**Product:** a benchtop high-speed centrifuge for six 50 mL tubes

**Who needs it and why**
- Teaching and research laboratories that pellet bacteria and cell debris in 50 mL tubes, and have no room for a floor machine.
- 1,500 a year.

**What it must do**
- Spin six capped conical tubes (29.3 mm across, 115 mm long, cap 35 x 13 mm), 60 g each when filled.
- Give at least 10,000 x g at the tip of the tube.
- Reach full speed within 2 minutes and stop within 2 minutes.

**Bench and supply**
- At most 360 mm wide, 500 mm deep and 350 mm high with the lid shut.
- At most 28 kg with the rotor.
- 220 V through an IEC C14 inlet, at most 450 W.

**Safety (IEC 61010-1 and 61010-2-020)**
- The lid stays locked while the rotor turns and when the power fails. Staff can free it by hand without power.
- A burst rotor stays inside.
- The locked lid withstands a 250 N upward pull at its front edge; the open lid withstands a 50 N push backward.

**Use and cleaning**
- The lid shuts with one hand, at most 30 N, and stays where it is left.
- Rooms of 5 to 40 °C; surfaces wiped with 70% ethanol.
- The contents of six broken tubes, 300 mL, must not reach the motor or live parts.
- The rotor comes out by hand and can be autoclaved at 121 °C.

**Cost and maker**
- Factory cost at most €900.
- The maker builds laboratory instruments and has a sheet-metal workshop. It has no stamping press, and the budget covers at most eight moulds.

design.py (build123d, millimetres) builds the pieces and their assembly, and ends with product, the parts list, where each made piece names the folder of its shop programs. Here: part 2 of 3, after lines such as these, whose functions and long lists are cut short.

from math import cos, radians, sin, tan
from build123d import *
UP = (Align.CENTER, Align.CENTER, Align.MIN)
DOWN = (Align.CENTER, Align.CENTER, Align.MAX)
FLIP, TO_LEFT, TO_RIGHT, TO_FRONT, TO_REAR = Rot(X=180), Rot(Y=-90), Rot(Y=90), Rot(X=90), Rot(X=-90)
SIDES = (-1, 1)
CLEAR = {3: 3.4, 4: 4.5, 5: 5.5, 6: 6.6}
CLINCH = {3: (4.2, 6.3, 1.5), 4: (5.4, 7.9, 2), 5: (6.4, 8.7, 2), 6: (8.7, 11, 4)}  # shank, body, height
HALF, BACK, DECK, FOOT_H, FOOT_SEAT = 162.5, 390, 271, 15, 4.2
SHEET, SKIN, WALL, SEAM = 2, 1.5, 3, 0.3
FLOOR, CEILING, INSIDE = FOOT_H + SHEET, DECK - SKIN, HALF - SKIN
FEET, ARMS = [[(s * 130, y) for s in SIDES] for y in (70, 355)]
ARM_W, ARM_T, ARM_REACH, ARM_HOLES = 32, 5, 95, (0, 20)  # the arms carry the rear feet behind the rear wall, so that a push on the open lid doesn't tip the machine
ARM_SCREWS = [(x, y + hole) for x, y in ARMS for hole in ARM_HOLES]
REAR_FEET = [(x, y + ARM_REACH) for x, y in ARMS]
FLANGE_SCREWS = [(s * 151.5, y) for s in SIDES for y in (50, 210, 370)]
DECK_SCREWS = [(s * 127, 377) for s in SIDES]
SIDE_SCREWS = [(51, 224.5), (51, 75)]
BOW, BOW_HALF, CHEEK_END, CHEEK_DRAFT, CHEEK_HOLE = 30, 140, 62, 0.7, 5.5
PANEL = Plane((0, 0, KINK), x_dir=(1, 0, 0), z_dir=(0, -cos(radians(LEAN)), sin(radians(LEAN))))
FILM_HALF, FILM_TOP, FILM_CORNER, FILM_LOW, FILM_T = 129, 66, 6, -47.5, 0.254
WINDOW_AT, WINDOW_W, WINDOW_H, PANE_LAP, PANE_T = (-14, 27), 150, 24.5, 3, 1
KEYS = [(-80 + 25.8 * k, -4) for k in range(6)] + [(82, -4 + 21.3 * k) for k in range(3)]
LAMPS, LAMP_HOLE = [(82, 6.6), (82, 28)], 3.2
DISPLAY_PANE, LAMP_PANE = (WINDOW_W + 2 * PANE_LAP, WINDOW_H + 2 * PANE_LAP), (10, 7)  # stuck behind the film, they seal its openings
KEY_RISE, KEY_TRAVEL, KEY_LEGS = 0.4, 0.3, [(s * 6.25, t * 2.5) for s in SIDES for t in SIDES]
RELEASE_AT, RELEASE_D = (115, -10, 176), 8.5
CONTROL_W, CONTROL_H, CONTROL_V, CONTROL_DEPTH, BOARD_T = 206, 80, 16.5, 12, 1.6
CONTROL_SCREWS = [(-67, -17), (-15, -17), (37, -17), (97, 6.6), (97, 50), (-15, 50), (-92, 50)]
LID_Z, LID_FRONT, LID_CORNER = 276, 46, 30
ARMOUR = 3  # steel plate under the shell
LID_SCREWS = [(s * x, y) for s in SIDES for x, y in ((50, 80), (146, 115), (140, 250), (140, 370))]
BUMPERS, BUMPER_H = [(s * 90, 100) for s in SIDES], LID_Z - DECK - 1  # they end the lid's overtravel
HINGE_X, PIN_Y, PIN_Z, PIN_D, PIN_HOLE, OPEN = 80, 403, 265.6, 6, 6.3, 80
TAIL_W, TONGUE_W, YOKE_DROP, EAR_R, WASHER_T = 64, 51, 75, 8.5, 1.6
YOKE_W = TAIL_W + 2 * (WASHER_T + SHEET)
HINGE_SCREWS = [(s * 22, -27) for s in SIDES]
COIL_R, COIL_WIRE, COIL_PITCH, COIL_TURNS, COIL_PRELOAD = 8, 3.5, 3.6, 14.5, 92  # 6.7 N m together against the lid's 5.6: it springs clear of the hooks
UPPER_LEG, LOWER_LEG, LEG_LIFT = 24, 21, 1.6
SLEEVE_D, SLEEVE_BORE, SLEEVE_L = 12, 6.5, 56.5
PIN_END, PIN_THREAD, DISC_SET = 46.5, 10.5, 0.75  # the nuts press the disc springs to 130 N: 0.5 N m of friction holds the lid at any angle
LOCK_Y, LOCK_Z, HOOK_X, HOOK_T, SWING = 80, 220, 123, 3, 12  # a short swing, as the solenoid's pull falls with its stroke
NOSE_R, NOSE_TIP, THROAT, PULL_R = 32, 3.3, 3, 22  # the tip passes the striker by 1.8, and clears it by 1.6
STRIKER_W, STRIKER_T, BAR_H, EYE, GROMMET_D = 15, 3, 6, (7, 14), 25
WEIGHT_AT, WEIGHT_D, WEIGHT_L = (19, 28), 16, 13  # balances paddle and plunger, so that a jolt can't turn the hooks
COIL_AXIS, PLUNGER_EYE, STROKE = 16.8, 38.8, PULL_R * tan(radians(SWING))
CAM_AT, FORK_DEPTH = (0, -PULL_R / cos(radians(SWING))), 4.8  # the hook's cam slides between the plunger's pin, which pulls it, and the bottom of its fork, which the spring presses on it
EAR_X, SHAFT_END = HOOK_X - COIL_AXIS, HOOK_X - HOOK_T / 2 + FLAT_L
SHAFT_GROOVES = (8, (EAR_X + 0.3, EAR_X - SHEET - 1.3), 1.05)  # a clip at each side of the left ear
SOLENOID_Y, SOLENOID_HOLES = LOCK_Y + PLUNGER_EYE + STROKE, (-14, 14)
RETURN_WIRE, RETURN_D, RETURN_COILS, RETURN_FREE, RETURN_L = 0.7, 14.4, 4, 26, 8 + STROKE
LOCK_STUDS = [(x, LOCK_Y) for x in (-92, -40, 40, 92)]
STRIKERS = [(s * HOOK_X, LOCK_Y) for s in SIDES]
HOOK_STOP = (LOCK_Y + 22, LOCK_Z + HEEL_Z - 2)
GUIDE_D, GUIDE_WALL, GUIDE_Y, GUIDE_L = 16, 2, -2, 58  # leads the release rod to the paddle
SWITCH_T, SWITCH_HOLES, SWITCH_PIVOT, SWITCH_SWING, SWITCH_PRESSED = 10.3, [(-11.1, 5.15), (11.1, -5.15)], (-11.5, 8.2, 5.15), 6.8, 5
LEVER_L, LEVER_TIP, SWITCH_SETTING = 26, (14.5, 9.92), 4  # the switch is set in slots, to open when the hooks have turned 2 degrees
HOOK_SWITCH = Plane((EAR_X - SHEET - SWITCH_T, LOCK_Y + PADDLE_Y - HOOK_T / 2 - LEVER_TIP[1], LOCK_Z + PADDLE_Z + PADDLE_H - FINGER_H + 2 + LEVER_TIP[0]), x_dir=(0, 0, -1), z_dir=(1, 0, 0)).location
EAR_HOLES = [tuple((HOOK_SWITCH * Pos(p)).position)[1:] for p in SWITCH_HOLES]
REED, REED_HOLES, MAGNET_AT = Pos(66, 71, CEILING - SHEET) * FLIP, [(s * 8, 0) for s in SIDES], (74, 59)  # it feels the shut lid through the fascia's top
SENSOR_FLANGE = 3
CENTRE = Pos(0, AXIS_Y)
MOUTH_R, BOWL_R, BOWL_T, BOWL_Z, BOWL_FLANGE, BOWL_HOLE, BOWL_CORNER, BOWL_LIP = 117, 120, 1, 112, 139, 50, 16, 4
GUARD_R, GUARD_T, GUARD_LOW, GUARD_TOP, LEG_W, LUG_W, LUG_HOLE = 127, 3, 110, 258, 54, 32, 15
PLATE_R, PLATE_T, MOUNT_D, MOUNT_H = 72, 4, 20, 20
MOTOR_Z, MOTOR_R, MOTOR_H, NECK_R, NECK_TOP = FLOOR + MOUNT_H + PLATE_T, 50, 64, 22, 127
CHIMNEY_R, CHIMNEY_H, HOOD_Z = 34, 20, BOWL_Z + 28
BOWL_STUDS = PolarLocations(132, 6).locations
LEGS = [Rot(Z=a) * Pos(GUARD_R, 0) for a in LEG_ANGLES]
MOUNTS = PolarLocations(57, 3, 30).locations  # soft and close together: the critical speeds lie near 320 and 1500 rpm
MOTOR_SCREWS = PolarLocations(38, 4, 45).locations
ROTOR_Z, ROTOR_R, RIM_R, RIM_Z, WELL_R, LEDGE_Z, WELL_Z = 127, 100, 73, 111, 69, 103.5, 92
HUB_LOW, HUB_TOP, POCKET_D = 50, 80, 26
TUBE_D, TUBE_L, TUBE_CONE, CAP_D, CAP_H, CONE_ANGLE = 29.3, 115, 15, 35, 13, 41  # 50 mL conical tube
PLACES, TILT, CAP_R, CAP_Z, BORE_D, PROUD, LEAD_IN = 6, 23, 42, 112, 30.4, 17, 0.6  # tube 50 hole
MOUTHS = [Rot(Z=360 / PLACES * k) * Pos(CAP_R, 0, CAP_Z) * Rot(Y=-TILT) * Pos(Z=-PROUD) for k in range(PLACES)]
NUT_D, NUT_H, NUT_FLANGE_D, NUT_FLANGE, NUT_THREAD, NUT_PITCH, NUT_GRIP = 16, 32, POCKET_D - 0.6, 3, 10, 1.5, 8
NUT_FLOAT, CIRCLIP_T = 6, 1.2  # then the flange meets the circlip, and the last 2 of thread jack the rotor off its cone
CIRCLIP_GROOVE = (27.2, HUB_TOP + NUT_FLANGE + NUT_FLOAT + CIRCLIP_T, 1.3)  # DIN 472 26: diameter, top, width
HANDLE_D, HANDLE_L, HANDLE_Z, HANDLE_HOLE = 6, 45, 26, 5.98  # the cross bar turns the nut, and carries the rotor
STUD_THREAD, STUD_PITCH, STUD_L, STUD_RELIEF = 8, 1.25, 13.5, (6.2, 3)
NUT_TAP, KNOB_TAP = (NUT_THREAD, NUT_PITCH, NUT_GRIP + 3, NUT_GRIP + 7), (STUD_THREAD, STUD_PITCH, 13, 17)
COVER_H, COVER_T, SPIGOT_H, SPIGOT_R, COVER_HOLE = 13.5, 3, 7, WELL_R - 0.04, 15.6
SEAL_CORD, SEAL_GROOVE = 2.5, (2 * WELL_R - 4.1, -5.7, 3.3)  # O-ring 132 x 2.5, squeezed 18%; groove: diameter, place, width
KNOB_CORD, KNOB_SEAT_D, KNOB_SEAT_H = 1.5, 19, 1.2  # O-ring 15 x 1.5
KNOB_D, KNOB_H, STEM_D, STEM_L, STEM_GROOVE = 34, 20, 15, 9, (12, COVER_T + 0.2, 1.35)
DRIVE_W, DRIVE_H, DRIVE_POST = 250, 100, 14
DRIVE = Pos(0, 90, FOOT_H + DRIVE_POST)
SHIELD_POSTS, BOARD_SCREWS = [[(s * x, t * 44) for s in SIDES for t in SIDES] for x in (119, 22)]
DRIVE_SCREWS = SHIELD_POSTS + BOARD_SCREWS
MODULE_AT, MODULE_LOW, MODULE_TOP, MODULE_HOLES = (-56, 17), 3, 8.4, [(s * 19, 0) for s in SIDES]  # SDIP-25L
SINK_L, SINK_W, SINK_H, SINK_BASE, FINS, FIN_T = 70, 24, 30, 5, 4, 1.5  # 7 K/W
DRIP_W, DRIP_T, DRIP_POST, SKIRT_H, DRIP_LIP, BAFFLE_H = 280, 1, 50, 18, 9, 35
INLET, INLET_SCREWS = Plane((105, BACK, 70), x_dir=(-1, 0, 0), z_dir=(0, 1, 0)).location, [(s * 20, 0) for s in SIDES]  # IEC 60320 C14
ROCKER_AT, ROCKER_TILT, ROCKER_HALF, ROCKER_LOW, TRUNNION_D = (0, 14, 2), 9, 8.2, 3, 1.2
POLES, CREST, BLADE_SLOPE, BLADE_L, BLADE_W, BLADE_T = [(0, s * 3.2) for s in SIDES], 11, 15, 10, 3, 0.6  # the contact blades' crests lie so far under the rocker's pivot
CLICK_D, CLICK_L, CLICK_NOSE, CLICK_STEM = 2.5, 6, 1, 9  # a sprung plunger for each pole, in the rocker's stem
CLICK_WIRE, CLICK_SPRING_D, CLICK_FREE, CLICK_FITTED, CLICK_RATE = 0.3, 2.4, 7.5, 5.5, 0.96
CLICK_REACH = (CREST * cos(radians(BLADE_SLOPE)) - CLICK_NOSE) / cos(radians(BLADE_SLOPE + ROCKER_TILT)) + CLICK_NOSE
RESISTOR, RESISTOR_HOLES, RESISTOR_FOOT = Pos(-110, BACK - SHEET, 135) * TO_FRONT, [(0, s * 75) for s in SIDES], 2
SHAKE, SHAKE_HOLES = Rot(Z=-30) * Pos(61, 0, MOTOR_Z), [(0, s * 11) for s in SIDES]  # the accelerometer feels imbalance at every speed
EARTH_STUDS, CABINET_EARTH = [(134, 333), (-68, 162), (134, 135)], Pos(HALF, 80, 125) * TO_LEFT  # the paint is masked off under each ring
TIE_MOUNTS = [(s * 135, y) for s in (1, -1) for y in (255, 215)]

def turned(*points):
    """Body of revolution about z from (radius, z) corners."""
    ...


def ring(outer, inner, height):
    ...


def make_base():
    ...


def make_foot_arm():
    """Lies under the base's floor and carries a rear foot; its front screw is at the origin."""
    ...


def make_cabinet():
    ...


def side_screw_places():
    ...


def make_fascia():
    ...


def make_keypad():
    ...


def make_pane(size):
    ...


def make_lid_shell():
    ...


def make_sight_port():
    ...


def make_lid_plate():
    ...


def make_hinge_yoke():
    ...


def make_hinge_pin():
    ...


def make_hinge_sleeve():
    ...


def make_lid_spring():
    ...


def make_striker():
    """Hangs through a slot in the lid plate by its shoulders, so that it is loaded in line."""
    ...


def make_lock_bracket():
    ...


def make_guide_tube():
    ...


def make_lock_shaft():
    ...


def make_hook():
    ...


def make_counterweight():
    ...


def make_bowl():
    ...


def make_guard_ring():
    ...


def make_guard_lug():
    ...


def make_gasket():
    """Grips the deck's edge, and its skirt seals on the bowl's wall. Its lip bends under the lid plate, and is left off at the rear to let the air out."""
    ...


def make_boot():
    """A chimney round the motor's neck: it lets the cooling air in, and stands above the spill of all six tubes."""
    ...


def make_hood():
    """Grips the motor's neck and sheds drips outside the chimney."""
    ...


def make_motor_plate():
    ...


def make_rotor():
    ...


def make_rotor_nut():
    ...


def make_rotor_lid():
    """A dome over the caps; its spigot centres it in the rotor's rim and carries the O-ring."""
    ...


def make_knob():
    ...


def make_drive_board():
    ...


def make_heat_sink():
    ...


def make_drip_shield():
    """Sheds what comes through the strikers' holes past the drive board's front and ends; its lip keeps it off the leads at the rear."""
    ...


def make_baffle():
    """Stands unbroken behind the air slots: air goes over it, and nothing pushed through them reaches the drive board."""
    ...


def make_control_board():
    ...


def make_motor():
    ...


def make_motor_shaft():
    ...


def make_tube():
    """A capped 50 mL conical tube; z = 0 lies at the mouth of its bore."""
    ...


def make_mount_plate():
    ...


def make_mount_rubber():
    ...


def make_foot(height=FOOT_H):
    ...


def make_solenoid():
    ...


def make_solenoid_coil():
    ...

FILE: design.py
def make_plunger():
    with BuildPart() as plunger:
        with Locations((0, 0, COIL_AXIS)):
            add(TO_RIGHT * turned((0, -38), (2, -38), (2, -10), (6, -10), (6, 33), (7.6, 33), (7.6, 33.6), (6, 33.6), (6, 44), (0, 44)))
            with Locations(Pos(PLUNGER_EYE, 0) * TO_FRONT):
                Hole(2)
            with Locations((PLUNGER_EYE - FORK_DEPTH, 0)):
                Box(10, 3.6, 12, align=(Align.MIN, Align.CENTER, Align.CENTER), mode=Mode.SUBTRACT)
    return plunger.part


def make_return_spring():
    return ring(RETURN_D, RETURN_D - 2 * RETURN_WIRE, RETURN_L)


def make_microswitch():
    with BuildPart() as switch:
        with Locations((0, 0, SWITCH_T / 2)):
            Box(27.8, 15.9, SWITCH_T)
            with Locations((-9, -11.9)):
                Box(0.5, 8, 4.8)
            with Locations((17.9, 4.5), (17.9, -1.5)):
                Box(8, 0.5, 4.8)
        with Locations(*SWITCH_HOLES):
            Hole(1.55)
        with Locations(SWITCH_PIVOT):
            with Locations(*[(0, 0, s * (SWITCH_T / 2 - 1.2)) for s in SIDES]):
                Box(3, 1.9, 2.4)
            Cylinder(0.75, SWITCH_T - 2, mode=Mode.SUBTRACT)
            with Locations(Pos(17.8, 0) * TO_FRONT):
                Hole(2, 6)
    return switch.part


def make_switch_lever():
    with BuildPart() as lever:
        with Locations(SWITCH_PIVOT):
            Cylinder(0.7, SWITCH_T - 2.2)
            with Locations(Rot(Z=SWITCH_SWING) * Pos(LEVER_L / 2, 0.65)):
                Box(LEVER_L, 0.5, 4.4)
            with Locations(Pos(17.8, 2.65) * TO_FRONT):
                Cylinder(1.5, 4, align=UP)
    return lever.part


def make_key_switch():
    with BuildPart() as body:
        Box(12, 12, 3.6, align=UP)
        with Locations((0, 0, 3.6)):
            Hole(3.5, 0.9 + KEY_TRAVEL)
        with Locations(*[(*p, 1.3) for p in KEY_LEGS]):
            Box(0.5, 1, 4.8, align=DOWN)
    return body.part


def make_key_button():
    return turned((0, 2.7), (3.4, 2.7), (3.4, CONTROL_DEPTH), (0, CONTROL_DEPTH))


def make_lamp():
    with BuildPart() as lamp:
        Cylinder(1.5, CONTROL_DEPTH - PANE_T - 0.5, align=UP)
        fillet(lamp.edges().sort_by(Axis.Z)[-1], 1.2)
        Cylinder(2, 8, align=UP)
    return lamp.part


def make_display():
    with BuildPart() as display:
        Box(WINDOW_W + 12, WINDOW_H + 9, 8.5, align=UP)
    return display.part


def ridge(length, width, height):
    """A strip that falls away to both sides of its crest on the y axis."""
    fall = length / 2 * tan(radians(BLADE_SLOPE))
    top = [(length / 2, -fall), (0, 0), (-length / 2, -fall)]
    with BuildPart() as strip:
        with BuildSketch(Plane.XZ):
            Polygon(*top, *[(-x, z - height) for x, z in top], align=None)
        extrude(amount=width / 2, both=True)
    return strip.part


def make_inlet():
    ledge = ROCKER_HALF * sin(radians(ROCKER_TILT)) + ROCKER_LOW * cos(radians(ROCKER_TILT))
    with BuildPart() as inlet:
        Box(31, 51.5, 3, align=UP)
        Box(27.1, 47.1, 24, align=DOWN)
        fillet(inlet.edges().filter_by(Axis.Z), 2)
        with BuildSketch():  # screw lugs
            SlotOverall(50, 10)
        extrude(amount=3)
        with Locations(*[(*p, 3) for p in INLET_SCREWS]):
            CounterSinkHole(CLEAR[3] / 2, 3.36, counter_sink_angle=90)
        with BuildSketch(Plane.XY.offset(3)):
            Polygon((-12.3, -21.8), (12.3, -21.8), (12.3, -10.2), (7.3, -5.2), (-7.3, -5.2), (-12.3, -10.2), align=None)
        extrude(amount=-16.5, mode=Mode.SUBTRACT)
        with Locations((-7, -15.5, -14), (7, -15.5, -14), (0, -11.5, -13.5)):
            Box(2, 4, 15, align=UP)
        with Locations((-5, 14, -24), (5, 14, -24), (0, -11.5, -24)):  # tabs: switched live and neutral, earth
            Box(0.8, 4.8, 8, align=DOWN)
        with Locations(ROCKER_AT):  # the rocker's well: its ledges are the stops, and a rib carries the blades
            Box(19.2, 13, 2 * ledge, mode=Mode.SUBTRACT)
            Box(BLADE_L + 2, 13, CREST + 3, align=DOWN, mode=Mode.SUBTRACT)
            Cylinder(TRUNNION_D / 2 + 0.03, 15, rotation=(90, 0, 0), mode=Mode.SUBTRACT)
            add(Pos(Z=-CREST - BLADE_T) * ridge(1, 13, 3))
        with Locations((0, 0.3, 3)):  # fuse drawer
            Box(23, 7, 1)
    return inlet.part


def make_rocker():
    with BuildPart() as rocker:
        with BuildSketch(Plane.XZ):
            Polygon((-ROCKER_HALF, -ROCKER_LOW), (ROCKER_HALF, -ROCKER_LOW), (8.8, 3.2), (0, 1.8), (-8.8, 3.2), align=None)
            Rectangle(CLICK_D + 2, CLICK_STEM, align=(Align.CENTER, Align.MAX))
        extrude(amount=6.4, both=True)
        Cylinder(TRUNNION_D / 2, 14.8, rotation=(90, 0, 0))
        with Locations(*[(*p, CLICK_L + CLICK_FITTED - CLICK_REACH) for p in POLES]):
            Cylinder(CLICK_D / 2 + 0.05, CREST, align=DOWN, mode=Mode.SUBTRACT)
    return rocker.part


def make_rocker_plunger():
    with BuildPart() as plunger:
        Cylinder(CLICK_D / 2, CLICK_L - 2 * CLICK_NOSE, align=DOWN)
        Cylinder(CLICK_NOSE, CLICK_L - CLICK_NOSE, align=DOWN)
        with Locations((0, 0, CLICK_NOSE - CLICK_L)):
            Sphere(CLICK_NOSE)
    return plunger.part


def make_rocker_spring():
    return ring(CLICK_SPRING_D, CLICK_SPRING_D - 2 * CLICK_WIRE, CLICK_FITTED)


def make_contact_blade():
    return ridge(BLADE_L, BLADE_W, BLADE_T)


def make_resistor():
    with BuildPart() as resistor:
        Box(40, 165, RESISTOR_FOOT, align=UP)
        Box(60, 130, 30, align=UP)
        with Locations(*RESISTOR_HOLES):
            Hole(CLEAR[4] / 2)
    return resistor.part


def make_power_module():
    with BuildPart() as module:
        with Locations((0, 0, MODULE_TOP)):
            Box(44.4, 22, MODULE_TOP - MODULE_LOW, align=DOWN)
        with BuildSketch(Plane.YZ):
            Polygon((-12.9, 0), (-12.4, 0), (-12.4, 5), (12.4, 5), (12.4, 0), (12.9, 0), (12.9, 5.5), (-12.9, 5.5), align=None)
        extrude(amount=21, both=True)
        with Locations(*MODULE_HOLES):
            Hole(CLEAR[3] / 2)
    return module.part


def make_accelerometer():
    with BuildPart() as sensor:
        Box(12, 30, SENSOR_FLANGE, align=UP)
        Box(12, 14, 10, align=UP)
        with Locations(*SHAKE_HOLES):
            Hole(CLEAR[3] / 2)
    return sensor.part


def make_reed_sensor():
    with BuildPart() as sensor:
        with Locations((0, 5.5)):
            Box(28.5, 19, SENSOR_FLANGE, align=UP)
        with Locations((0, 11)):
            Box(28.5, 8, 6.5, align=UP)
        with Locations(*REED_HOLES):
            Hole(CLEAR[3] / 2)
    return sensor.part


def make_grommet():
    r = GROMMET_D / 2
    return turned((r - 3, 2), (r + 3, 2), (r + 3, 0), (r, 0), (r, -SKIN), (r + 1.2, -SKIN), (r - 0.5, -SKIN - 2), (r - 3, -SKIN - 2))


def make_circlip():
    r = CIRCLIP_GROOVE[0] / 2
    with BuildPart() as clip:
        with BuildSketch():
            Circle(r)
            with Locations((0, -0.55)):
                Circle(r - 2.25, mode=Mode.SUBTRACT)
            with Locations(*[(s * 4.7, -9.9) for s in SIDES]):  # lugs
                Circle(2.1)
                Circle(1, mode=Mode.SUBTRACT)
            Rectangle(5.3, r, align=(Align.CENTER, Align.MAX), mode=Mode.SUBTRACT)
        extrude(amount=CIRCLIP_T)
    return clip.part


def make_disc_spring():
    return turned((6.25, 0), (6.25, 0.5), (3.1, 0.85), (3.1, 0.35))


def make_tie_mount():
    with BuildPart() as mount:
        Box(13, 13, 1.5, align=UP)
        Box(5, 9, 5, align=UP)
        with Locations((0, 0, 1.5)):
            Box(5, 5, 2, align=UP, mode=Mode.SUBTRACT)
    return mount.part


def make_screw(d, length, head_d, head_h):
    """Pan, button or cap head."""
    with BuildPart() as screw:
        Cylinder(head_d / 2, head_h, align=UP)
        fillet(screw.edges().sort_by(Axis.Z)[-1], 0.4 * d)
        with BuildSketch(Plane.XY.offset(head_h)):
            RegularPolygon(0.36 * d, 6)
        extrude(amount=-head_h / 2, mode=Mode.SUBTRACT)
        Cylinder(d / 2, length, align=DOWN)
    return screw.part


def make_flat_screw(*outline):
    """Countersunk or ultra-low head; the outline runs from the tip to the head's top."""
    with BuildPart() as screw:
        add(turned((0, outline[0][1]), *outline, (0, outline[-1][1])))
        with BuildSketch(Plane.XY.offset(outline[-1][1])):
            RegularPolygon(1.15, 6)
        extrude(amount=-1.5, mode=Mode.SUBTRACT)
    return screw.part


def make_clip_nut():
    """Pushed over the edge of the fascia's cheek; z = 0 is its outer face."""
    reach = CHEEK_END - SIDE_SCREWS[0][0]
    with BuildPart() as clip:
        with BuildSketch(Plane.YZ):
            Polygon((-6, 0), (-6, -0.6), (reach, -0.6), (reach, -2.8), (-6, -2.8), (-6, -3.4), (reach + 0.6, -3.4), (reach + 0.6, 0), align=None)
        extrude(amount=6, both=True)
        Hole(3.25, 1)
        with Locations((0, 0, -3.4)):
            Cylinder(3, 3, align=DOWN)
        Hole(2)
    return clip.part


def make_clinch_nut(d):
    shank, body, height = CLINCH[d]
    return turned((d / 2, -0.9), (shank / 2, -0.9), (shank / 2, 0), (body / 2, 0), (body / 2, height), (d / 2, height))


def make_stud(length, d=4):
    return turned((0, 0), (d / 2, 0), (d / 2, length), (0, length))


def make_dowel(d, length):
    with BuildPart() as pin:
        Cylinder(d / 2, length, align=UP)
        chamfer(pin.edges().filter_by(GeomType.CIRCLE), d / 10)
    return pin.part


def make_nut(d, across, height, collar=0):
    with BuildPart() as nut:
        with BuildSketch():
            RegularPolygon(across / 2, 6, major_radius=False)
        extrude(amount=height)
        Cylinder(0.45 * across, height + collar, align=UP)
        Hole(d / 2)
    return nut.part


def make_standoff(length, tapped, stud):
    with BuildPart() as standoff:
        Cylinder(3.245, length, align=UP)
        chamfer(standoff.edges().filter_by(GeomType.CIRCLE), 0.44)
        with BuildSketch():
            RegularPolygon(2.75, 6, major_radius=False, rotation=30)
        extrude(amount=length, mode=Mode.INTERSECT)
        with Locations((0, 0, length)):
            Hole(1.5, tapped)
        add(turned((0, 0), (0, -stud), (1.2, -stud), (1.5, 0.3 - stud), (1.5, -0.75), (1.175, -0.75), (1.175, 0)))
    return standoff.part


def make_spring_pin():
    with BuildPart() as pin:
        Cylinder(2, 16, align=DOWN)
        chamfer(pin.edges().filter_by(GeomType.CIRCLE), 0.75, 0.4)
        Hole(1.2)
        with Locations((0, -2)):
            Box(0.48, 4, 16, align=DOWN, mode=Mode.SUBTRACT)
    return pin.part


if __name__ == "__main__":
    rotor_at, lock_at = CENTRE * Pos(Z=ROTOR_Z), Pos(0, LOCK_Y, LOCK_Z)
    board_face = PANEL.offset(-CONTROL_DEPTH).location
    hinges = [Pos(s * HINGE_X, PIN_Y, PIN_Z) for s in SIDES]
    pin_ends = [h * way for h in hinges for way in (TO_LEFT, TO_RIGHT)]
    shaft_ends = [lock_at * way for way in (TO_LEFT, TO_RIGHT)]
    weights = [lock_at * Pos(0, *WEIGHT_AT) * way for way in (TO_LEFT, TO_RIGHT)]
    mounts = [CENTRE * p * Pos(Z=FLOOR) for p in MOUNTS]
    lugs = [CENTRE * p * Pos(Z=FLOOR) for p in LEGS]
    solenoid_at = Plane((-EAR_X, SOLENOID_Y, LOCK_Z - PULL_R), x_dir=(0, -1, 0), z_dir=(-1, 0, 0)).location
    m4_screw, m5_screw, m4_clinch, m5_clinch, nut = make_screw(4, 8, 7.6, 2.2), make_screw(5, 10, 9.5, 2.75), make_clinch_nut(4), make_clinch_nut(5), make_nut(4, 7, 3.2, 1.8)
    short_m3, short_m5, m6_screw, m3_nut = make_screw(3, 6, 5.7, 1.65), make_screw(5, 8, 9.5, 2.75), make_screw(6, 10, 10.5, 3.3), make_nut(3, 5.5, 2.4, 1.6)
    toothed, m3_washer, m6_washer = ring(8, 4.3, 0.5), ring(7, 3.2, 0.5), ring(12, 6.4, WASHER_T)
    earth_seats = [*[Pos(*p, FLOOR) for p in EARTH_STUDS], CABINET_EARTH * Pos(Z=SKIN)]
    shield_at, module_at, shake_at = DRIVE * Pos(Z=BOARD_T + DRIP_POST), DRIVE * Pos(*MODULE_AT, BOARD_T), CENTRE * SHAKE
    knob_at, rocker_at = rotor_at * Pos(Z=RIM_Z + COVER_H), INLET * Pos(ROCKER_AT) * Rot(Y=-ROCKER_TILT)
    clicks = [rocker_at * Pos(*p, CLICK_L - CLICK_REACH) for p in POLES]

    assembly = Compound(children=[
        Location() * make_base(),  # Base-1
        *[Pos(*p, FOOT_H - ARM_T) * make_foot_arm() for p in ARMS],  # Foot arm
        *[Pos(*p, FOOT_H - ARM_T) * FLIP * m5_screw for p in ARM_SCREWS],  # Arm screw
        *[Pos(*p, FOOT_H - ARM_T) * make_foot(FOOT_H - ARM_T) for p in REAR_FEET],  # Rear foot
        *[Pos(*p, FOOT_H) * make_foot() for p in FEET],  # Foot
        *[Pos(*p, FLOOR) * m5_clinch for p in FEET + ARM_SCREWS],  # Clinch nut M5
        *[h * Pos(x, BACK - SHEET - PIN_Y, z) * TO_FRONT * m5_clinch for h in hinges for x, z in HINGE_SCREWS],  # Clinch nut M5
        *[Pos(*p, FOOT_H - FOOT_SEAT) * FLIP * m5_screw for p in FEET],  # Foot screw
        *[Pos(*p, FOOT_H - ARM_T - FOOT_SEAT) * FLIP * m5_screw for p in REAR_FEET],  # Foot screw
        *[p * Pos(LUG_HOLE, 0, -SHEET) * FLIP * make_clinch_nut(6) for p in lugs],  # Clinch nut M6
        *[Pos(*p, CEILING - SHEET) * FLIP * m4_clinch for p in DECK_SCREWS],  # Base clinch nut
        *[RESISTOR * Pos(*p, -SHEET) * make_stud(10) for p in RESISTOR_HOLES],  # Resistor stud
        *[Pos(*p, FOOT_H) * make_stud(12) for p in EARTH_STUDS],  # Earth stud
        CABINET_EARTH * make_stud(12),  # Cabinet earth stud-1
        *[p * Pos(Z=1) * toothed for p in earth_seats],  # Earth washer
        *[p * Pos(Z=1.5) * make_nut(4, 7, 3.2) for p in earth_seats],  # Earth nut
        *[Pos(*p, FLOOR) * make_tie_mount() for p in TIE_MOUNTS],  # Tie mount
        INLET * make_inlet(),  # Mains inlet-1
        rocker_at * make_rocker(),  # Mains rocker-1
        *[p * make_rocker_plunger() for p in clicks],  # Rocker plunger
        *[p * make_rocker_spring() for p in clicks],  # Rocker spring
        *[INLET * Pos(ROCKER_AT) * Pos(*p, -CREST) * make_contact_blade() for p in POLES],  # Contact blade
        *[INLET * Pos(*p, -SHEET) * FLIP * make_clinch_nut(3) for p in INLET_SCREWS],  # Clinch nut M3
        *[INLET * Pos(*p, 3) * make_flat_screw((1.5, -8), (1.5, -1.86), (3.36, 0)) for p in INLET_SCREWS],  # Inlet screw
        *[DRIVE * Pos(*p, -DRIVE_POST) * ring(4.2, 3, DRIVE_POST) for p in DRIVE_SCREWS],  # Board standoff
        DRIVE * make_drive_board(),  # Drive board-1
        module_at * make_power_module(),  # Power module-1
        module_at * Pos(Z=MODULE_TOP) * make_heat_sink(),  # Heat sink-1
        *[module_at * Pos(*p, MODULE_LOW) * FLIP * make_screw(3, 12, 5.7, 1.65) for p in MODULE_HOLES],  # Module screw
        *[DRIVE * Pos(*p, BOARD_T) * short_m3 for p in BOARD_SCREWS],  # Drive board screw
        *[DRIVE * Pos(*p, BOARD_T) * make_standoff(DRIP_POST, 6, 6) for p in SHIELD_POSTS],  # Shield post
        shield_at * make_drip_shield(),  # Drip shield-1
        *[shield_at * Pos(*p, DRIP_T) * m3_washer for p in SHIELD_POSTS],  # Shield washer
        *[shield_at * Pos(*p, DRIP_T + 0.5) * short_m3 for p in SHIELD_POSTS],  # Shield screw
        DRIVE * Pos(Z=SHEET - DRIVE_POST) * make_baffle(),  # Baffle-1
        RESISTOR * make_resistor(),  # Brake resistor-1
        *[RESISTOR * Pos(*p, RESISTOR_FOOT) * toothed for p in RESISTOR_HOLES],  # Resistor washer
        *[RESISTOR * Pos(*p, RESISTOR_FOOT + 0.5) * make_nut(4, 7, 3.2) for p in RESISTOR_HOLES],  # Resistor nut
        *[p * end * make_mount_plate() for p in mounts for end in (Pos(), Pos(Z=MOUNT_H) * FLIP)],  # Isolator plate
        *[p * make_mount_rubber() for p in mounts],  # Isolator rubber
        *[p * end * ring(11, 6.4, 0.7) for end in (Pos(Z=-SHEET) * FLIP, Pos(Z=MOUNT_H + PLATE_T)) for p in mounts],  # Isolator washer
        *[p * Pos(Z=-SHEET - 0.7) * FLIP * make_screw(6, 8, 10.5, 3.3) for p in mounts],  # Lower isolator screw
        *[p * Pos(Z=MOUNT_H + PLATE_T + 0.7) * m6_screw for p in mounts],  # Upper isolator screw
        CENTRE * Pos(Z=MOTOR_Z - PLATE_T) * make_motor_plate(),  # Motor plate-1
        CENTRE * Pos(Z=MOTOR_Z) * make_motor(),  # Motor-1
        rotor_at * make_motor_shaft(),  # Motor shaft-1
        *[CENTRE * p * Pos(Z=MOTOR_Z - PLATE_T) * FLIP * ring(10, 5.3, 0.6) for p in MOTOR_SCREWS],  # Motor washer
        *[CENTRE * p * Pos(Z=MOTOR_Z - PLATE_T - 0.6) * FLIP * make_screw(5, 12, 9.5, 2.75) for p in MOTOR_SCREWS],  # Motor screw
        shake_at * make_accelerometer(),  # Accelerometer-1
        *[shake_at * Pos(*p, SENSOR_FLANGE) * make_screw(3, 12, 5.7, 1.65) for p in SHAKE_HOLES],  # Sensor screw
        *[shake_at * Pos(*p, -PLATE_T) * FLIP * m3_nut for p in SHAKE_HOLES],  # Sensor nut
        REED * make_reed_sensor(),  # Reed sensor-1
        *[REED * Pos(*p, -SHEET) * make_stud(10, 3) for p in REED_HOLES],  # Sensor stud
        *[REED * Pos(*p, SENSOR_FLANGE) * m3_nut for p in REED_HOLES],  # Sensor nut
        HOOK_SWITCH * make_microswitch(),  # Microswitch-1
        HOOK_SWITCH * Pos(SWITCH_PIVOT) * Rot(Z=-SWITCH_PRESSED) * Pos(SWITCH_PIVOT).inverse() * make_switch_lever(),  # Microswitch lever-1
        *[Pos(EAR_X, *p) * TO_RIGHT * m3_washer for p in EAR_HOLES],  # Setting washer
        *[Pos(EAR_X + 0.5, *p) * TO_RIGHT * make_screw(3, 20, 5.7, 1.65) for p in EAR_HOLES],  # Switch screw
        *[HOOK_SWITCH * Pos(p) * FLIP * m3_nut for p in SWITCH_HOLES],  # Switch nut
        CENTRE * make_guard_ring(),  # Guard ring-1
        *[p * make_guard_lug() for p in lugs],  # Guard lug
        *[p * Pos(LUG_HOLE, 0, GUARD_T) * m6_screw for p in lugs],  # Guard screw
        Location() * make_cabinet(),  # Cabinet-1
        *[Pos(*p, FLOOR + SKIN) * m4_clinch for p in FLANGE_SCREWS],  # Cabinet clinch nut
        *[Pos(*p, FOOT_H) * FLIP * m4_screw for p in FLANGE_SCREWS],  # Cabinet screw
        *[Pos(*p, DECK) * m4_screw for p in DECK_SCREWS],  # Deck screw
        *[Pos(Z=DECK) * p * FLIP * make_stud(10) for p in [Pos(q) for q in LOCK_STUDS] + [CENTRE * q for q in BOWL_STUDS]],  # Deck stud
        CENTRE * Pos(Z=BOWL_Z) * make_bowl(),  # Bowl-1
        *[CENTRE * p * Pos(Z=CEILING - BOWL_T) * FLIP * nut for p in BOWL_STUDS],  # Bowl nut
        CENTRE * Pos(Z=BOWL_Z) * make_boot(),  # Motor boot-1
        CENTRE * Pos(Z=HOOD_Z) * make_hood(),  # Motor hood-1
        *[Pos(*p, DECK) * make_grommet() for p in STRIKERS],  # Deck grommet
        CENTRE * Pos(Z=DECK) * make_gasket(),  # Rim gasket-1
        *[Pos(*p, DECK) * FLIP * turned((0, -BUMPER_H), (4.2, -BUMPER_H), (5, 0), (0, 0)) for p in BUMPERS],  # Lid bumper
        Location() * make_lock_bracket(),  # Lock bracket-1
        Pos(EAR_X + GUIDE_D / 2, GUIDE_Y, RELEASE_AT[2]) * TO_REAR * make_guide_tube(),  # Guide tube-1
        *[Pos(*p, CEILING - SHEET) * FLIP * nut for p in LOCK_STUDS],  # Bracket nut
        Pos(SHEET - EAR_X, *HOOK_STOP) * TO_LEFT * make_stud(25),  # Stop stud-1
        Pos(-EAR_X, *HOOK_STOP) * TO_LEFT * nut,  # Stop nut-1
        lock_at * make_lock_shaft(),  # Lock shaft-1
        *[shaft_ends[0] * Pos(Z=x) * ring(16, 8, 1) for x in SHAFT_GROOVES[1]],  # Shaft clip
        *[lock_at * Pos(X=s * HOOK_X) * make_hook() for s in SIDES],  # Hook
        *[p * Pos(Z=HOOK_X + HOOK_T / 2) * ring(12, 4.3, 1) for p in shaft_ends],  # Hook washer
        *[p * Pos(Z=HOOK_X + HOOK_T / 2 + 1) * toothed for p in shaft_ends],  # Toothed washer
        *[p * Pos(Z=HOOK_X + HOOK_T / 2 + 1.5) * m4_screw for p in shaft_ends],  # Hook screw
        *[p * Pos(Z=HOOK_X - HOOK_T / 2 - WEIGHT_L) * make_counterweight() for p in weights],  # Counterweight
        *[p * Pos(Z=HOOK_X + HOOK_T / 2) * toothed for p in weights],  # Weight washer
        *[p * Pos(Z=HOOK_X + HOOK_T / 2 + 0.5) * make_screw(4, 12, 7.6, 2.2) for p in weights],  # Weight screw
        solenoid_at * make_solenoid(),  # Solenoid-1
        solenoid_at * make_solenoid_coil(),  # Solenoid coil-1
        solenoid_at * Pos(STROKE, COIL_AXIS, COIL_AXIS) * TO_FRONT * make_plunger(),  # Solenoid plunger-1
        solenoid_at * Pos(25, 0, COIL_AXIS) * TO_RIGHT * make_return_spring(),  # Return spring-1
        *[solenoid_at * Pos(x, 0, -SHEET) * FLIP * toothed for x in SOLENOID_HOLES],  # Toothed washer
        *[solenoid_at * Pos(x, 0, -SHEET - 0.5) * FLIP * make_screw(4, 5, 7.6, 2.2) for x in SOLENOID_HOLES],  # Solenoid screw
        lock_at * Pos(-HOOK_X - 8, 0, -PULL_R) * TO_LEFT * make_spring_pin(),  # Plunger pin-1
        Location() * make_fascia(),  # Fascia-1
        *[p * Pos(Z=-SKIN) * make_clip_nut() for p in side_screw_places()],  # Clip nut
        *[p * make_flat_screw((2, -10), (2, 0), (4, 0), (4, 0.6), (3.7, 0.9)) for p in side_screw_places()],  # Side screw
        PANEL.location * Pos(Z=-FILM_T) * make_keypad(),  # Keypad film-1
        PANEL.location * Pos(*WINDOW_AT, -FILM_T - PANE_T) * make_pane(DISPLAY_PANE),  # Display pane-1
        *[PANEL.location * Pos(*p, -FILM_T - PANE_T) * make_pane(LAMP_PANE) for p in LAMPS],  # Lamp pane
        board_face * Pos(Z=-BOARD_T) * make_control_board(),  # Control board-1
        *[board_face * Pos(*p, -BOARD_T) * FLIP * make_screw(2.9, 9.5, 5.5, 2.4) for p in CONTROL_SCREWS],  # Control board screw
        board_face * Pos(WINDOW_AT) * make_display(),  # Display-1
        *[board_face * Pos(p) * make_key_switch() for p in KEYS],  # Key switch
        *[board_face * Pos(p) * make_key_button() for p in KEYS],  # Key button
        board_face * Pos(LAMPS[0]) * make_lamp(),  # Stop LED-1
        board_face * Pos(LAMPS[1]) * make_lamp(),  # Run LED-1
        Location() * make_lid_shell(),  # Lid shell-1
        Location() * make_lid_plate(),  # Lid plate-1
        CENTRE * Pos(Z=LID_Z + ARMOUR) * make_sight_port(),  # Sight port-1
        *[Pos(*p, LID_Z) * FLIP * make_screw(4.2, 13, 8, 3.5) for p in LID_SCREWS],  # Lid screw
        *[Pos(*p, LID_Z) * make_striker() for p in STRIKERS],  # Striker
        Pos(*MAGNET_AT, LID_Z) * FLIP * Cylinder(5, 3, align=UP),  # Lid magnet-1
        *[h * make_hinge_yoke() for h in hinges],  # Hinge yoke
        *[h * Pos(x, BACK + SHEET - PIN_Y, z) * TO_REAR * short_m5 for h in hinges for x, z in HINGE_SCREWS],  # Hinge screw
        *[h * make_lid_spring() for h in hinges],  # Lid spring
        *[h * TO_RIGHT * Pos(Z=-SLEEVE_L / 2) * make_hinge_sleeve() for h in hinges],  # Hinge sleeve
        *[p * Pos(Z=TAIL_W / 2) * m6_washer for p in pin_ends],  # Hinge washer
        *[h * TO_RIGHT * make_hinge_pin() for h in hinges],  # Hinge pin
        *[p * Pos(Z=YOKE_W / 2) * m6_washer for p in pin_ends],  # Pin washer
        *[p * Pos(Z=YOKE_W / 2 + WASHER_T) * make_disc_spring() for p in pin_ends],  # Disc spring
        *[p * Pos(Z=YOKE_W / 2 + WASHER_T + DISC_SET) * make_nut(6, 10, 5.2, 1.8) for p in pin_ends],  # Hinge nut
        rotor_at * make_rotor(),  # Rotor-1
        rotor_at * Pos(Z=HUB_TOP) * make_rotor_nut(),  # Rotor nut-1
        rotor_at * Pos(Z=CIRCLIP_GROOVE[1] - CIRCLIP_T) * make_circlip(),  # Rotor circlip-1
        rotor_at * Pos(0, HANDLE_L / 2, HUB_TOP + HANDLE_Z) * TO_FRONT * make_dowel(HANDLE_D, HANDLE_L),  # Cross bar-1
        *[rotor_at * p * make_tube() for p in MOUTHS],  # Tube
        rotor_at * Pos(Z=RIM_Z) * make_rotor_lid(),  # Rotor lid-1
        rotor_at * Pos(Z=RIM_Z + SEAL_GROOVE[1] + SEAL_GROOVE[2] / 2) * Torus(WELL_R / 2 + SEAL_GROOVE[0] / 4, SEAL_CORD / 2),  # Rotor seal-1
        knob_at * Pos(Z=-KNOB_SEAT_H / 2) * Torus((STEM_D + KNOB_CORD) / 2, KNOB_CORD / 2),  # Knob seal-1
        knob_at * make_knob(),  # Knob-1
        knob_at * Pos(Z=-STEM_GROOVE[1]) * FLIP * ring(23, 12, 1.3),  # Knob clip-1
    ])

    def copies(name, last, first=1):
        return [f"{name}-{k}" for k in range(first, last + 1)]

    def made(name, material, finish, **more):
        return {name: {"folder": name.lower().replace(" ", "_"), "material": material, "finish": finish, **more}}

    def unit(name, material, finish, grams, **more):
        return {"bought": name, "material": material, "finish": finish, "grams": grams, **more}

    def thread(male, d, pitch, z0, z1, x=0, y=0):
        return {"male": male, "d": d, "pitch": pitch, "from": [x, y, z0], "to": [x, y, z1]}

    def at(place, *point):
        return list((place * Pos(*point)).position)

    def put(names, way=(0, 0, 1), travel=30):
        return {"put": [names] if isinstance(names, str) else names, "from": list(way), "travel": travel}

    def socket(board, ref, **more):
        return {"board": f"{board} board-1", "ref": ref, **more}

    def terminal(copy, by, point, out, **more):
        return {"on": copy, "by": by, "at": point, "out": list(out), **more}

    def motor_lead(angle, pitch):
        place = CENTRE * Rot(Z=angle)
        return terminal("Motor-1", "lead", at(place, MOTOR_R, 0, MOTOR_Z + 25), place.x_axis.direction, row=above, pitch=pitch)

    def tape(copy, point, along):
        return {"by": "tape", "on": copy, "at": point, "along": along}

    def ties(first):
        return {f"tie {k + 1}": {"tie": f"Tie mount-{first + k}", "at": [*TIE_MOUNTS[first + k - 1], FLOOR + 7.5], "along": front} for k in range(2)}

    def act(name, joint, start, end, grip, point, by, curve, hold="Base-1"):
        return {"act": name, "joint": joint, "from": start, "to": end, "grip": grip, "at": point, "hold": hold, "by": by, "curve": curve, "source": "worked"}

    above, below, front, rear, left, right, behind = (0, 0, 1), (0, 0, -1), (0, -1, 0), (0, 1, 0), (-1, 0, 0), (1, 0, 0), list(-PANEL.z_dir)
    paint, plastic = "#e2e4e8 paint", "#e2e4e8 plastic"
    motor = "brushless DC centrifuge motor 310 V 300 W 16500 rpm, 0.35 N m for run-up, ball bearings, Hall sensors, thermal switch"
    solenoid = "pull or push solenoid 12 V, 20 W, frame 50 x 36 x 31, stroke 12"
    inlet = f"IEC C14 inlet with 5 A fuse and two-pole switch, 250 V, prewired, screwed; rocker 3 N, on compression springs of {CLICK_RATE} N/mm, free length {CLICK_FREE}"
    microswitch, key, buffer = "lever microswitch V3, lever 26 mm, 5 A 250 V", "tactile switch 12 x 12 x 12, through-hole, 2.6 N", "rubber buffer mount 20 x 20 M6, two tapped holes, soft, 40 Shore A"
    # Machine screws that have no toothed washer go in with thread lock, which is not listed as a join
    standard = {"CLINCH M6": ["Clinch nut M6"], "CLINCH M5": ["Clinch nut M5"], "CLINCH M4": ["Base clinch nut", "Cabinet clinch nut"], "CLINCH M3": ["Clinch nut M3"],
                "ISO7380 M3x6": ["Shield screw", "Drive board screw"], "ISO7380 M3x12": ["Sensor screw", "Module screw"], "ISO7380 M3x20": ["Switch screw"], "ISO10642 M3x8": ["Inlet screw"],
                "ISO7380 M4x5": ["Solenoid screw"], "ISO7380 M4x8": ["Cabinet screw", "Deck screw", "Hook screw"], "ISO7380 M4x12": ["Weight screw"],
                "ISO7380 M5x8": ["Hinge screw"], "ISO7380 M5x10": ["Foot screw", "Arm screw"], "ISO7380 M5x12": ["Motor screw"],
                "ISO7380 M6x8": ["Lower isolator screw"], "ISO7380 M6x10": ["Upper isolator screw", "Guard screw"], "ISO7089 M3": ["Setting washer"], "ISO7089 M6": ["Pin washer"],
                "TAPPING 2.9x9.5": ["Control board screw"], "TAPPING 4.2x13": ["Lid screw"], "ISO4032 M4": ["Earth nut", "Resistor nut"],
                "ISO10511 M3": ["Sensor nut", "Switch nut"], "ISO10511 M4": ["Bowl nut", "Bracket nut", "Stop nut"], "ISO7040 M6": ["Hinge nut"],
                "STUD M3x10": ["Sensor stud"], "STUD M4x10": ["Deck stud", "Resistor stud"], "STUD M4x12": ["Earth stud", "Cabinet earth stud"], "STUD M4x25": ["Stop stud"],
                f"STANDOFF M3x{DRIVE_POST}": ["Board standoff"], "DIN6799 8": ["Shaft clip"], "DIN6799 12": ["Knob clip"]}
    knob_turns, nut_turns = 360 * (HUB_TOP + NUT_H + STUD_L - RIM_Z - COVER_H + STEM_L) / STUD_PITCH, 360 * (NUT_GRIP + 1) / NUT_PITCH
    lid_open = {"lock": SWING, "lid": OPEN}
    rotor_open = {**lid_open, "rotor lid": knob_turns}
    colours = ("red", "black", "yellow", "white", "orange", "grey")
    coil_end, lid_nose = COIL_TURNS * COIL_PITCH / 2, [0, LID_FRONT + 1, LID_Z + 4]
    cross_bar = at(rotor_at, 0, HANDLE_L / 2 - 3, HUB_TOP + HANDLE_Z)

    product = {
        "name": "Benchtop high-speed centrifuge, 6 x 50 mL",
        "yearly": 1500,
        "pieces": {
            **made("Base", "steel DC01", paint), **made("Cabinet", "steel DC01", paint), **made("Lid plate", "mild steel S235", paint),
            **made("Foot arm", "mild steel S235", "zinc steel", threads=[thread(False, 5, 0.8, 0, ARM_T, 0, ARM_REACH)]),
            **made("Fascia", "ABS V0", plastic), **made("Lid shell", "ABS", plastic), **made("Sight port", "PC", "#35383c plastic"),
            **made("Keypad film", "PET", "#58a0d2 plastic", flexible=True), **made("Display pane", "PC", "clear"), **made("Lamp pane", "PC", "clear"),
            **made("Hinge yoke", "mild steel S235", "zinc steel"),
            **made("Hinge pin", "stainless steel 303", "stainless steel", threads=[thread(True, PIN_D, 1, s * PIN_END, s * (PIN_END - PIN_THREAD)) for s in SIDES]),
            **made("Hinge sleeve", "acetal (POM)", "white plastic"), **made("Lid spring", "spring steel", "blackened steel"),
            **made("Striker", "stainless steel 304", "stainless steel"), **made("Hook", "structural steel S355", "zinc steel"),
            **made("Counterweight", "free-cutting steel 11SMnPb30", "zinc steel", threads=[thread(False, 4, 0.7, 0, WEIGHT_L)]), **made("Guide tube", "mild steel S235", "zinc steel"),
            **made("Lock bracket", "steel DC01", "zinc steel"), **made("Return spring", "stainless steel 304", "stainless steel"),
            **made("Lock shaft", "stainless steel 303", "stainless steel", threads=[{"male": False, "d": 4, "pitch": 0.7, "from": [s * SHAFT_END, 0, 0], "to": [s * (SHAFT_END - 10), 0, 0]} for s in SIDES]),
            **made("Bowl", "stainless steel 304", "stainless steel"), **made("Guard ring", "mild steel S235", "dark grey paint"), **made("Guard lug", "mild steel S235", "dark grey paint"),
            **made("Rim gasket", "rubber EPDM", "black rubber"), **made("Motor boot", "rubber EPDM", "black rubber"), **made("Motor hood", "rubber EPDM", "black rubber"),
            **made("Heat sink", "aluminium 6063-T6", "black anodised aluminium", threads=[thread(False, 3, 0.5, 0, SINK_BASE, *p) for p in MODULE_HOLES]), **made("Motor plate", "mild steel S235", "zinc steel"),
            **made("Rotor", "aluminium 7075-T6", "black anodised aluminium"), **made("Rotor lid", "aluminium 6061-T6", "black anodised aluminium"),
            **made("Rotor nut", "stainless steel 303", "stainless steel", threads=[thread(False, NUT_THREAD, NUT_PITCH, 0, NUT_GRIP + 3), thread(True, STUD_THREAD, STUD_PITCH, NUT_H + STUD_RELIEF[1], NUT_H + STUD_L)]),
            **made("Knob", "stainless steel 303", "stainless steel", threads=[thread(False, STUD_THREAD, STUD_PITCH, -STEM_L, KNOB_TAP[2] - STEM_L)]),
            **made("Drive board", "FR4", "green"), **made("Control board", "FR4", "green"), **made("Drip shield", "PC V0", "black plastic"), **made("Baffle", "PC V0", "black plastic"),
            **{name: {"bought": size, "finish": "zinc steel"} for size, names in standard.items() for name in names},
            "Motor": unit(motor, "aluminium", "aluminium", 2400, threads=[thread(False, 5, 0.8, 0, 12, p.position.X, p.position.Y) for p in MOTOR_SCREWS]),
            "Motor shaft": unit(motor, "stainless steel 420, hardened", "steel", 310, threads=[thread(True, NUT_THREAD, NUT_PITCH, HUB_TOP - 3, HUB_TOP + NUT_GRIP)]),
            "Solenoid": unit(solenoid, "zinc steel", "zinc steel", 76, threads=[thread(False, 4, 0.7, 0, 2, x) for x in SOLENOID_HOLES]),
            "Solenoid coil": unit(solenoid, "copper wire", "black tape", 131), "Solenoid plunger": unit(solenoid, "nickel-plated steel", "steel", 48),
            "Mains inlet": unit(inlet, "pa6", "black plastic", 30), "Mains rocker": unit(inlet, "pc", "red plastic", 1.5),
            "Rocker plunger": unit(inlet, "pa66", "white plastic", 0.03), "Contact blade": unit(inlet, "silver-plated brass", "silver", 0.15),
            "Rocker spring": unit(inlet, "spring steel", "steel", 0.04),
            "Microswitch": unit(microswitch, "pbt", "black plastic", 6), "Microswitch lever": unit(microswitch, "stainless steel 304", "stainless steel", 0.6),
            "Key switch": unit(key, "pa6", "black plastic", 0.85), "Key button": unit(key, "pom", "grey plastic", 0.4),
            "Isolator plate": unit(buffer, "zinc steel", "zinc steel", 5.8, threads=[thread(False, 6, 1, 0, 6)]),
            "Isolator rubber": unit(buffer, "rubber, 40 shore a", "black rubber", 5.6),
            "Foot": unit("rubber foot 30 x 15, screw hole M5, 21 kg", "rubber", "black rubber", 11),
            "Rear foot": unit("rubber foot 30 x 10, screw hole M5, 21 kg", "rubber", "black rubber", 7.4),
            "Brake resistor": unit("aluminium-housed brake resistor 680 ohm 200 W, 165 x 60 x 30, with built-in 130 C thermal fuse for 450 V DC and leads", "aluminium", "aluminium", 480),
            "Power module": unit("three-phase IGBT power module STGIPS10K60A, 600 V 10 A, with gate drivers and thermistor", "epoxy", "black plastic", 13),
            "Accelerometer": unit("analogue accelerometer, range 160 m/s2, 5 V, potted, with leads", "pbt", "black plastic", 5),
            "Reed sensor": unit("flange-mount reed switch, normally open, sealed, with leads", "pbt", "black plastic", 4), "Lid magnet": {"bought": "MAGNET 10x3"},
            "Deck grommet": unit("push-in rubber grommet for a 25 mm hole, 25 x 19, 1.5 mm panel", "rubber EPDM", "black rubber", 2.1, flexible=True),  # a dam against spills on the deck
            "Side screw": unit("ultra-low head socket screw M4 x 10, head 8 x 0.9", "zinc steel", "zinc steel", 1.2, threads=[thread(True, 4, 0.7, 0, -10)]),
            "Disc spring": unit("disc spring DIN 2093 B, 12.5 x 6.2 x 0.5, 293 N", "spring steel", "blackened steel", 0.36, flexible=True),
            "Rotor circlip": unit("bore circlip DIN 472 26 x 1.2, groove 27.2 x 1.3", "stainless spring steel", "stainless steel", 1.6, flexible=True),
            "Cross bar": {"bought": f"ISO2338 {HANDLE_D}x{HANDLE_L}", "material": "stainless steel 303", "finish": "stainless steel"}, "Shield washer": {"bought": "NYLON M3"},
            "Display": unit("segment LCD module 162 x 33.5, serial driver and LED backlight, 5 V 0.3 W", "glass", "#a3b2b0 plastic", 55),
            "Stop LED": unit("LED 3 mm red 2 V on a spacer", "epoxy", "red plastic", 0.2), "Run LED": unit("LED 3 mm green 2 V on a spacer", "epoxy", "green plastic", 0.2),
            "Tie mount": unit("self-adhesive cable tie mount 13 x 13", "pa6", "white plastic", 0.4),
            "Clip nut": unit("clip-on U-nut M4", "spring steel", "zinc steel", 2, flexible=True, threads=[thread(False, 4, 0.7, -2.8, -6.4)]),
            "Hook washer": unit("large washer ISO7093 M4, 12 x 1", "zinc steel", "zinc steel", 0.8),
            **{f"{name} washer": unit(f"toothed lock washer DIN 6798 M{d}", "spring steel", "zinc steel", grams) for name, d, grams in (("Earth", 4, 0.1), ("Toothed", 4, 0.1), ("Weight", 4, 0.1), ("Resistor", 4, 0.1), ("Motor", 5, 0.25), ("Isolator", 6, 0.35))},
            "Shield post": unit("male-female hexagon standoff M3 x 50 + 6, 5.5 across flats, brass", "brass", "brass", 11, threads=[thread(True, 3, 0.5, -0.75, -6), thread(False, 3, 0.5, DRIP_POST, DRIP_POST - 6)]),
            "Plunger pin": unit("slotted spring pin ISO 8752 4 x 16, heavy duty, 11.24 kN", "spring steel", "blackened steel", 0.9),
            "Lid bumper": {"bought": f"FOOT 10x{BUMPER_H}"},
            "Hinge washer": unit("plastic washer M6, 6.4 x 12 x 1.6, nylon", "pa6", "white plastic", 0.15),
            "Rotor seal": {"bought": "ORING 132x2.5", "material": "silicone"}, "Knob seal": {"bought": "ORING 15x1.5", "material": "silicone"},
            "Tube": unit("50 mL conical centrifuge tube with screw cap, filled", "PP medical", "#e9eef0 plastic", 60, prop=True),
        },
        "bodies": {
            "frame": ["Base-1"],
            "lid": ["Lid shell-1", "Lid plate-1", "Sight port-1", "Lid magnet-1", *copies("Lid screw", 8), *copies("Striker", 2)],
            "lock": ["Lock shaft-1", *[c for name in ("Hook", "Hook washer", "Toothed washer", "Hook screw", "Shaft clip", "Counterweight", "Weight washer", "Weight screw") for c in copies(name, 2)]],
            "plunger": ["Solenoid plunger-1", "Plunger pin-1", "Return spring-1"], "hook lever": ["Microswitch lever-1"], "rocker": ["Mains rocker-1", *copies("Rocker spring", 2)],
            **{f"rocker plunger {k}": [f"Rocker plunger-{k}"] for k in (1, 2)},
            "spindle": ["Motor shaft-1"], "rotor": ["Rotor-1", "Rotor circlip-1"], "nut": ["Rotor nut-1", "Cross bar-1"],
            "knob": ["Knob-1", "Knob clip-1"], "cover": ["Rotor lid-1", "Rotor seal-1", "Knob seal-1"],
            **{f"tube {k}": [f"Tube-{k}"] for k in range(1, PLACES + 1)},
            **{f"key {k}": [f"Key button-{k}"] for k in range(1, len(KEYS) + 1)},
        },
        "joins": [
            *[[c, "Base-1", "press"] for name, n in (("Clinch nut M6", 6), ("Clinch nut M5", 10), ("Base clinch nut", 2), ("Clinch nut M3", 2), ("Resistor stud", 2), ("Earth stud", 3), ("Board standoff", 8)) for c in copies(name, n)],
            *[[c, "Cabinet-1", "press"] for c in copies("Cabinet clinch nut", 6) + copies("Deck stud", 10) + ["Cabinet earth stud-1"]],
            *[[c, "Lock bracket-1", "press"] for c in copies("Sensor stud", 2) + ["Stop stud-1"]],
            *[[c, "Lid plate-1", "weld"] for c in copies("Striker", 2)], ["Guide tube-1", "Lock bracket-1", "weld"],  # TIG
            *[[c, "Guard ring-1", "weld"] for c in copies("Guard lug", len(LEGS))],  # MIG fillets
            *[[c, "Base-1", "glue"] for c in copies("Tie mount", len(TIE_MOUNTS)) + ["Baffle-1"]],
            *[[c, "Cabinet-1", "snap"] for c in copies("Deck grommet", 2)],
            *[[c, "Keypad film-1", "glue"] for c in copies("Lamp pane", 2) + ["Display pane-1"]],
            *[[c, "Cabinet-1", "glue"] for c in copies("Lid bumper", 2)],
            *[[c, "Fascia-1", "clamp"] for c in copies("Clip nut", 4)],
            *[[c, "Control board-1", "solder"] for c in copies("Key switch", len(KEYS)) + ["Display-1", "Stop LED-1", "Run LED-1"]],
            ["Display-1", "Control board-1", "glue"],
            ["Keypad film-1", "Fascia-1", "glue"], ["Lid magnet-1", "Lid plate-1", "glue"], ["Power module-1", "Drive board-1", "solder"], ["Cross bar-1", "Rotor nut-1", "press"],
            ["Plunger pin-1", "Solenoid plunger-1", "press"], ["Rim gasket-1", "Cabinet-1", "snap"], ["Motor boot-1", "Bowl-1", "snap"], ["Motor hood-1", "Motor-1", "press"], ["Rotor circlip-1", "Rotor-1", "snap"],
        ],
        "joints": [
            {"name": "lock", "type": "hinge", "on": "frame", "moves": "lock", "at": at(lock_at), "axis": right, "range": [0, SWING]},
            {"name": "solenoid", "type": "slide", "on": "frame", "moves": "plunger", "at": at(solenoid_at, 0, 0, COIL_AXIS), "axis": rear, "range": [0, STROKE]},
            {"name": "lid", "type": "hinge", "on": "frame", "moves": "lid", "at": [0, PIN_Y, PIN_Z], "axis": left, "range": [0, OPEN], "after": {"key 7": KEY_TRAVEL}, "holds_by": ["Hinge washer-1", "Lid plate-1"]},
            {"name": "hook switch", "type": "hinge", "on": "frame", "moves": "hook lever", "at": at(HOOK_SWITCH, SWITCH_PIVOT), "axis": right, "range": [0, SWITCH_PRESSED]},
            {"name": "mains switch", "type": "hinge", "on": "frame", "moves": "rocker", "at": at(rocker_at), "axis": above, "range": [0, 2 * ROCKER_TILT]},
            *[{"name": f"click {k}", "type": "slide", "on": "rocker", "moves": f"rocker plunger {k}", "at": at(p), "axis": list(p.z_axis.direction), "range": [0, CLICK_REACH - CREST]} for k, p in enumerate(clicks, 1)],
            {"name": "spin", "type": "hinge", "on": "frame", "moves": "spindle", "at": at(rotor_at), "axis": above},
            {"name": "rotor lid", "type": "screw", "on": "nut", "moves": "knob", "at": at(rotor_at, 0, 0, RIM_Z), "axis": above, "pitch": STUD_PITCH, "range": [0, knob_turns], "comes_out": True, "after": lid_open},
            {"name": "rotor lid swivel", "type": "hinge", "on": "knob", "moves": "cover", "at": at(rotor_at, 0, 0, RIM_Z), "axis": above, "after": rotor_open},
            {"name": "rotor nut", "type": "screw", "on": "spindle", "moves": "nut", "at": at(rotor_at, 0, 0, HUB_TOP), "axis": above, "pitch": NUT_PITCH, "range": [0, nut_turns], "comes_out": True, "after": rotor_open},
            {"name": "rotor lift", "type": "slide", "on": "spindle", "moves": "rotor", "at": at(rotor_at, 0, 0, HUB_LOW), "axis": above, "range": [0, 150], "lifts_off": True, "comes_out": True, "after": {**rotor_open, "rotor nut": nut_turns}},
            *[{"name": f"tube {k}", "type": "slide", "on": "rotor", "moves": f"tube {k}", "at": at(rotor_at * p), "axis": list(p.z_axis.direction), "range": [0, TUBE_L - PROUD], "lifts_off": True, "comes_out": True, "after": rotor_open} for k, p in enumerate(MOUTHS, 1)],
            *[{"name": f"key {k}", "type": "slide", "on": "frame", "moves": f"key {k}", "at": at(PANEL.location, p), "axis": behind, "range": [0, KEY_TRAVEL]} for k, p in enumerate(KEYS, 1)],
        ],
        "stops": [{"joint": "lid", "at": OPEN, "between": ["Lid plate-1", "Hinge yoke-1"]}, {"joint": "lock", "at": 0, "between": ["Hook-1", "Stop stud-1"]},
                  {"joint": "lock", "at": SWING, "between": ["Hook-1", "Solenoid plunger-1"]}, {"joint": "solenoid", "at": STROKE, "between": ["Solenoid plunger-1", "Solenoid-1"]},
                  *[{"joint": "mains switch", "at": end, "between": ["Mains rocker-1", "Mains inlet-1"]} for end in (0, 2 * ROCKER_TILT)]],
        "loops": [{"between": ["plunger", "lock"], "type": "slot", "at": at(lock_at, -HOOK_X, *CAM_AT), "axis": right, "along": above}],
        # The stop key fires the solenoid only to open the lid; in shutting, the strikers push the hooks aside against the return spring.
        "followers": [{"joint": "lock", "between": ["Hook-1", "Striker-1"], "toward": -1}, {"joint": "solenoid", "between": ["Solenoid plunger-1", "Hook-1"], "toward": -1},
                      *[{"joint": f"click {k}", "between": [f"Rocker plunger-{k}", f"Contact blade-{k}"], "toward": -1} for k in (1, 2)],
                      {"joint": "hook switch", "between": ["Microswitch lever-1", "Hook-2"], "toward": 1}, {"joint": "rotor lift", "between": ["Rotor circlip-1", "Rotor nut-1"], "pushed": True}],
        "bends": [["Rim gasket-1", "Lid plate-1"]],
        "springs": [{"copy": "Return spring-1", "from": ["plunger", at(solenoid_at, 25 + RETURN_L, 0, COIL_AXIS)], "to": ["frame", at(solenoid_at, 25, 0, COIL_AXIS)]},
                    *[{"copy": f"Rocker spring-{k}", "from": [f"rocker plunger {k}", at(p)], "to": ["rocker", at(p, 0, 0, CLICK_FITTED)]} for k, p in enumerate(clicks, 1)],
                    *[{"copy": f"Lid spring-{k}", "from": ["frame", at(h, -coil_end, -LOWER_LEG, -COIL_R)], "to": ["lid", at(h * Rot(X=-LEG_LIFT), coil_end, -UPPER_LEG, COIL_R)]} for k, h in enumerate(hinges, 1)]],
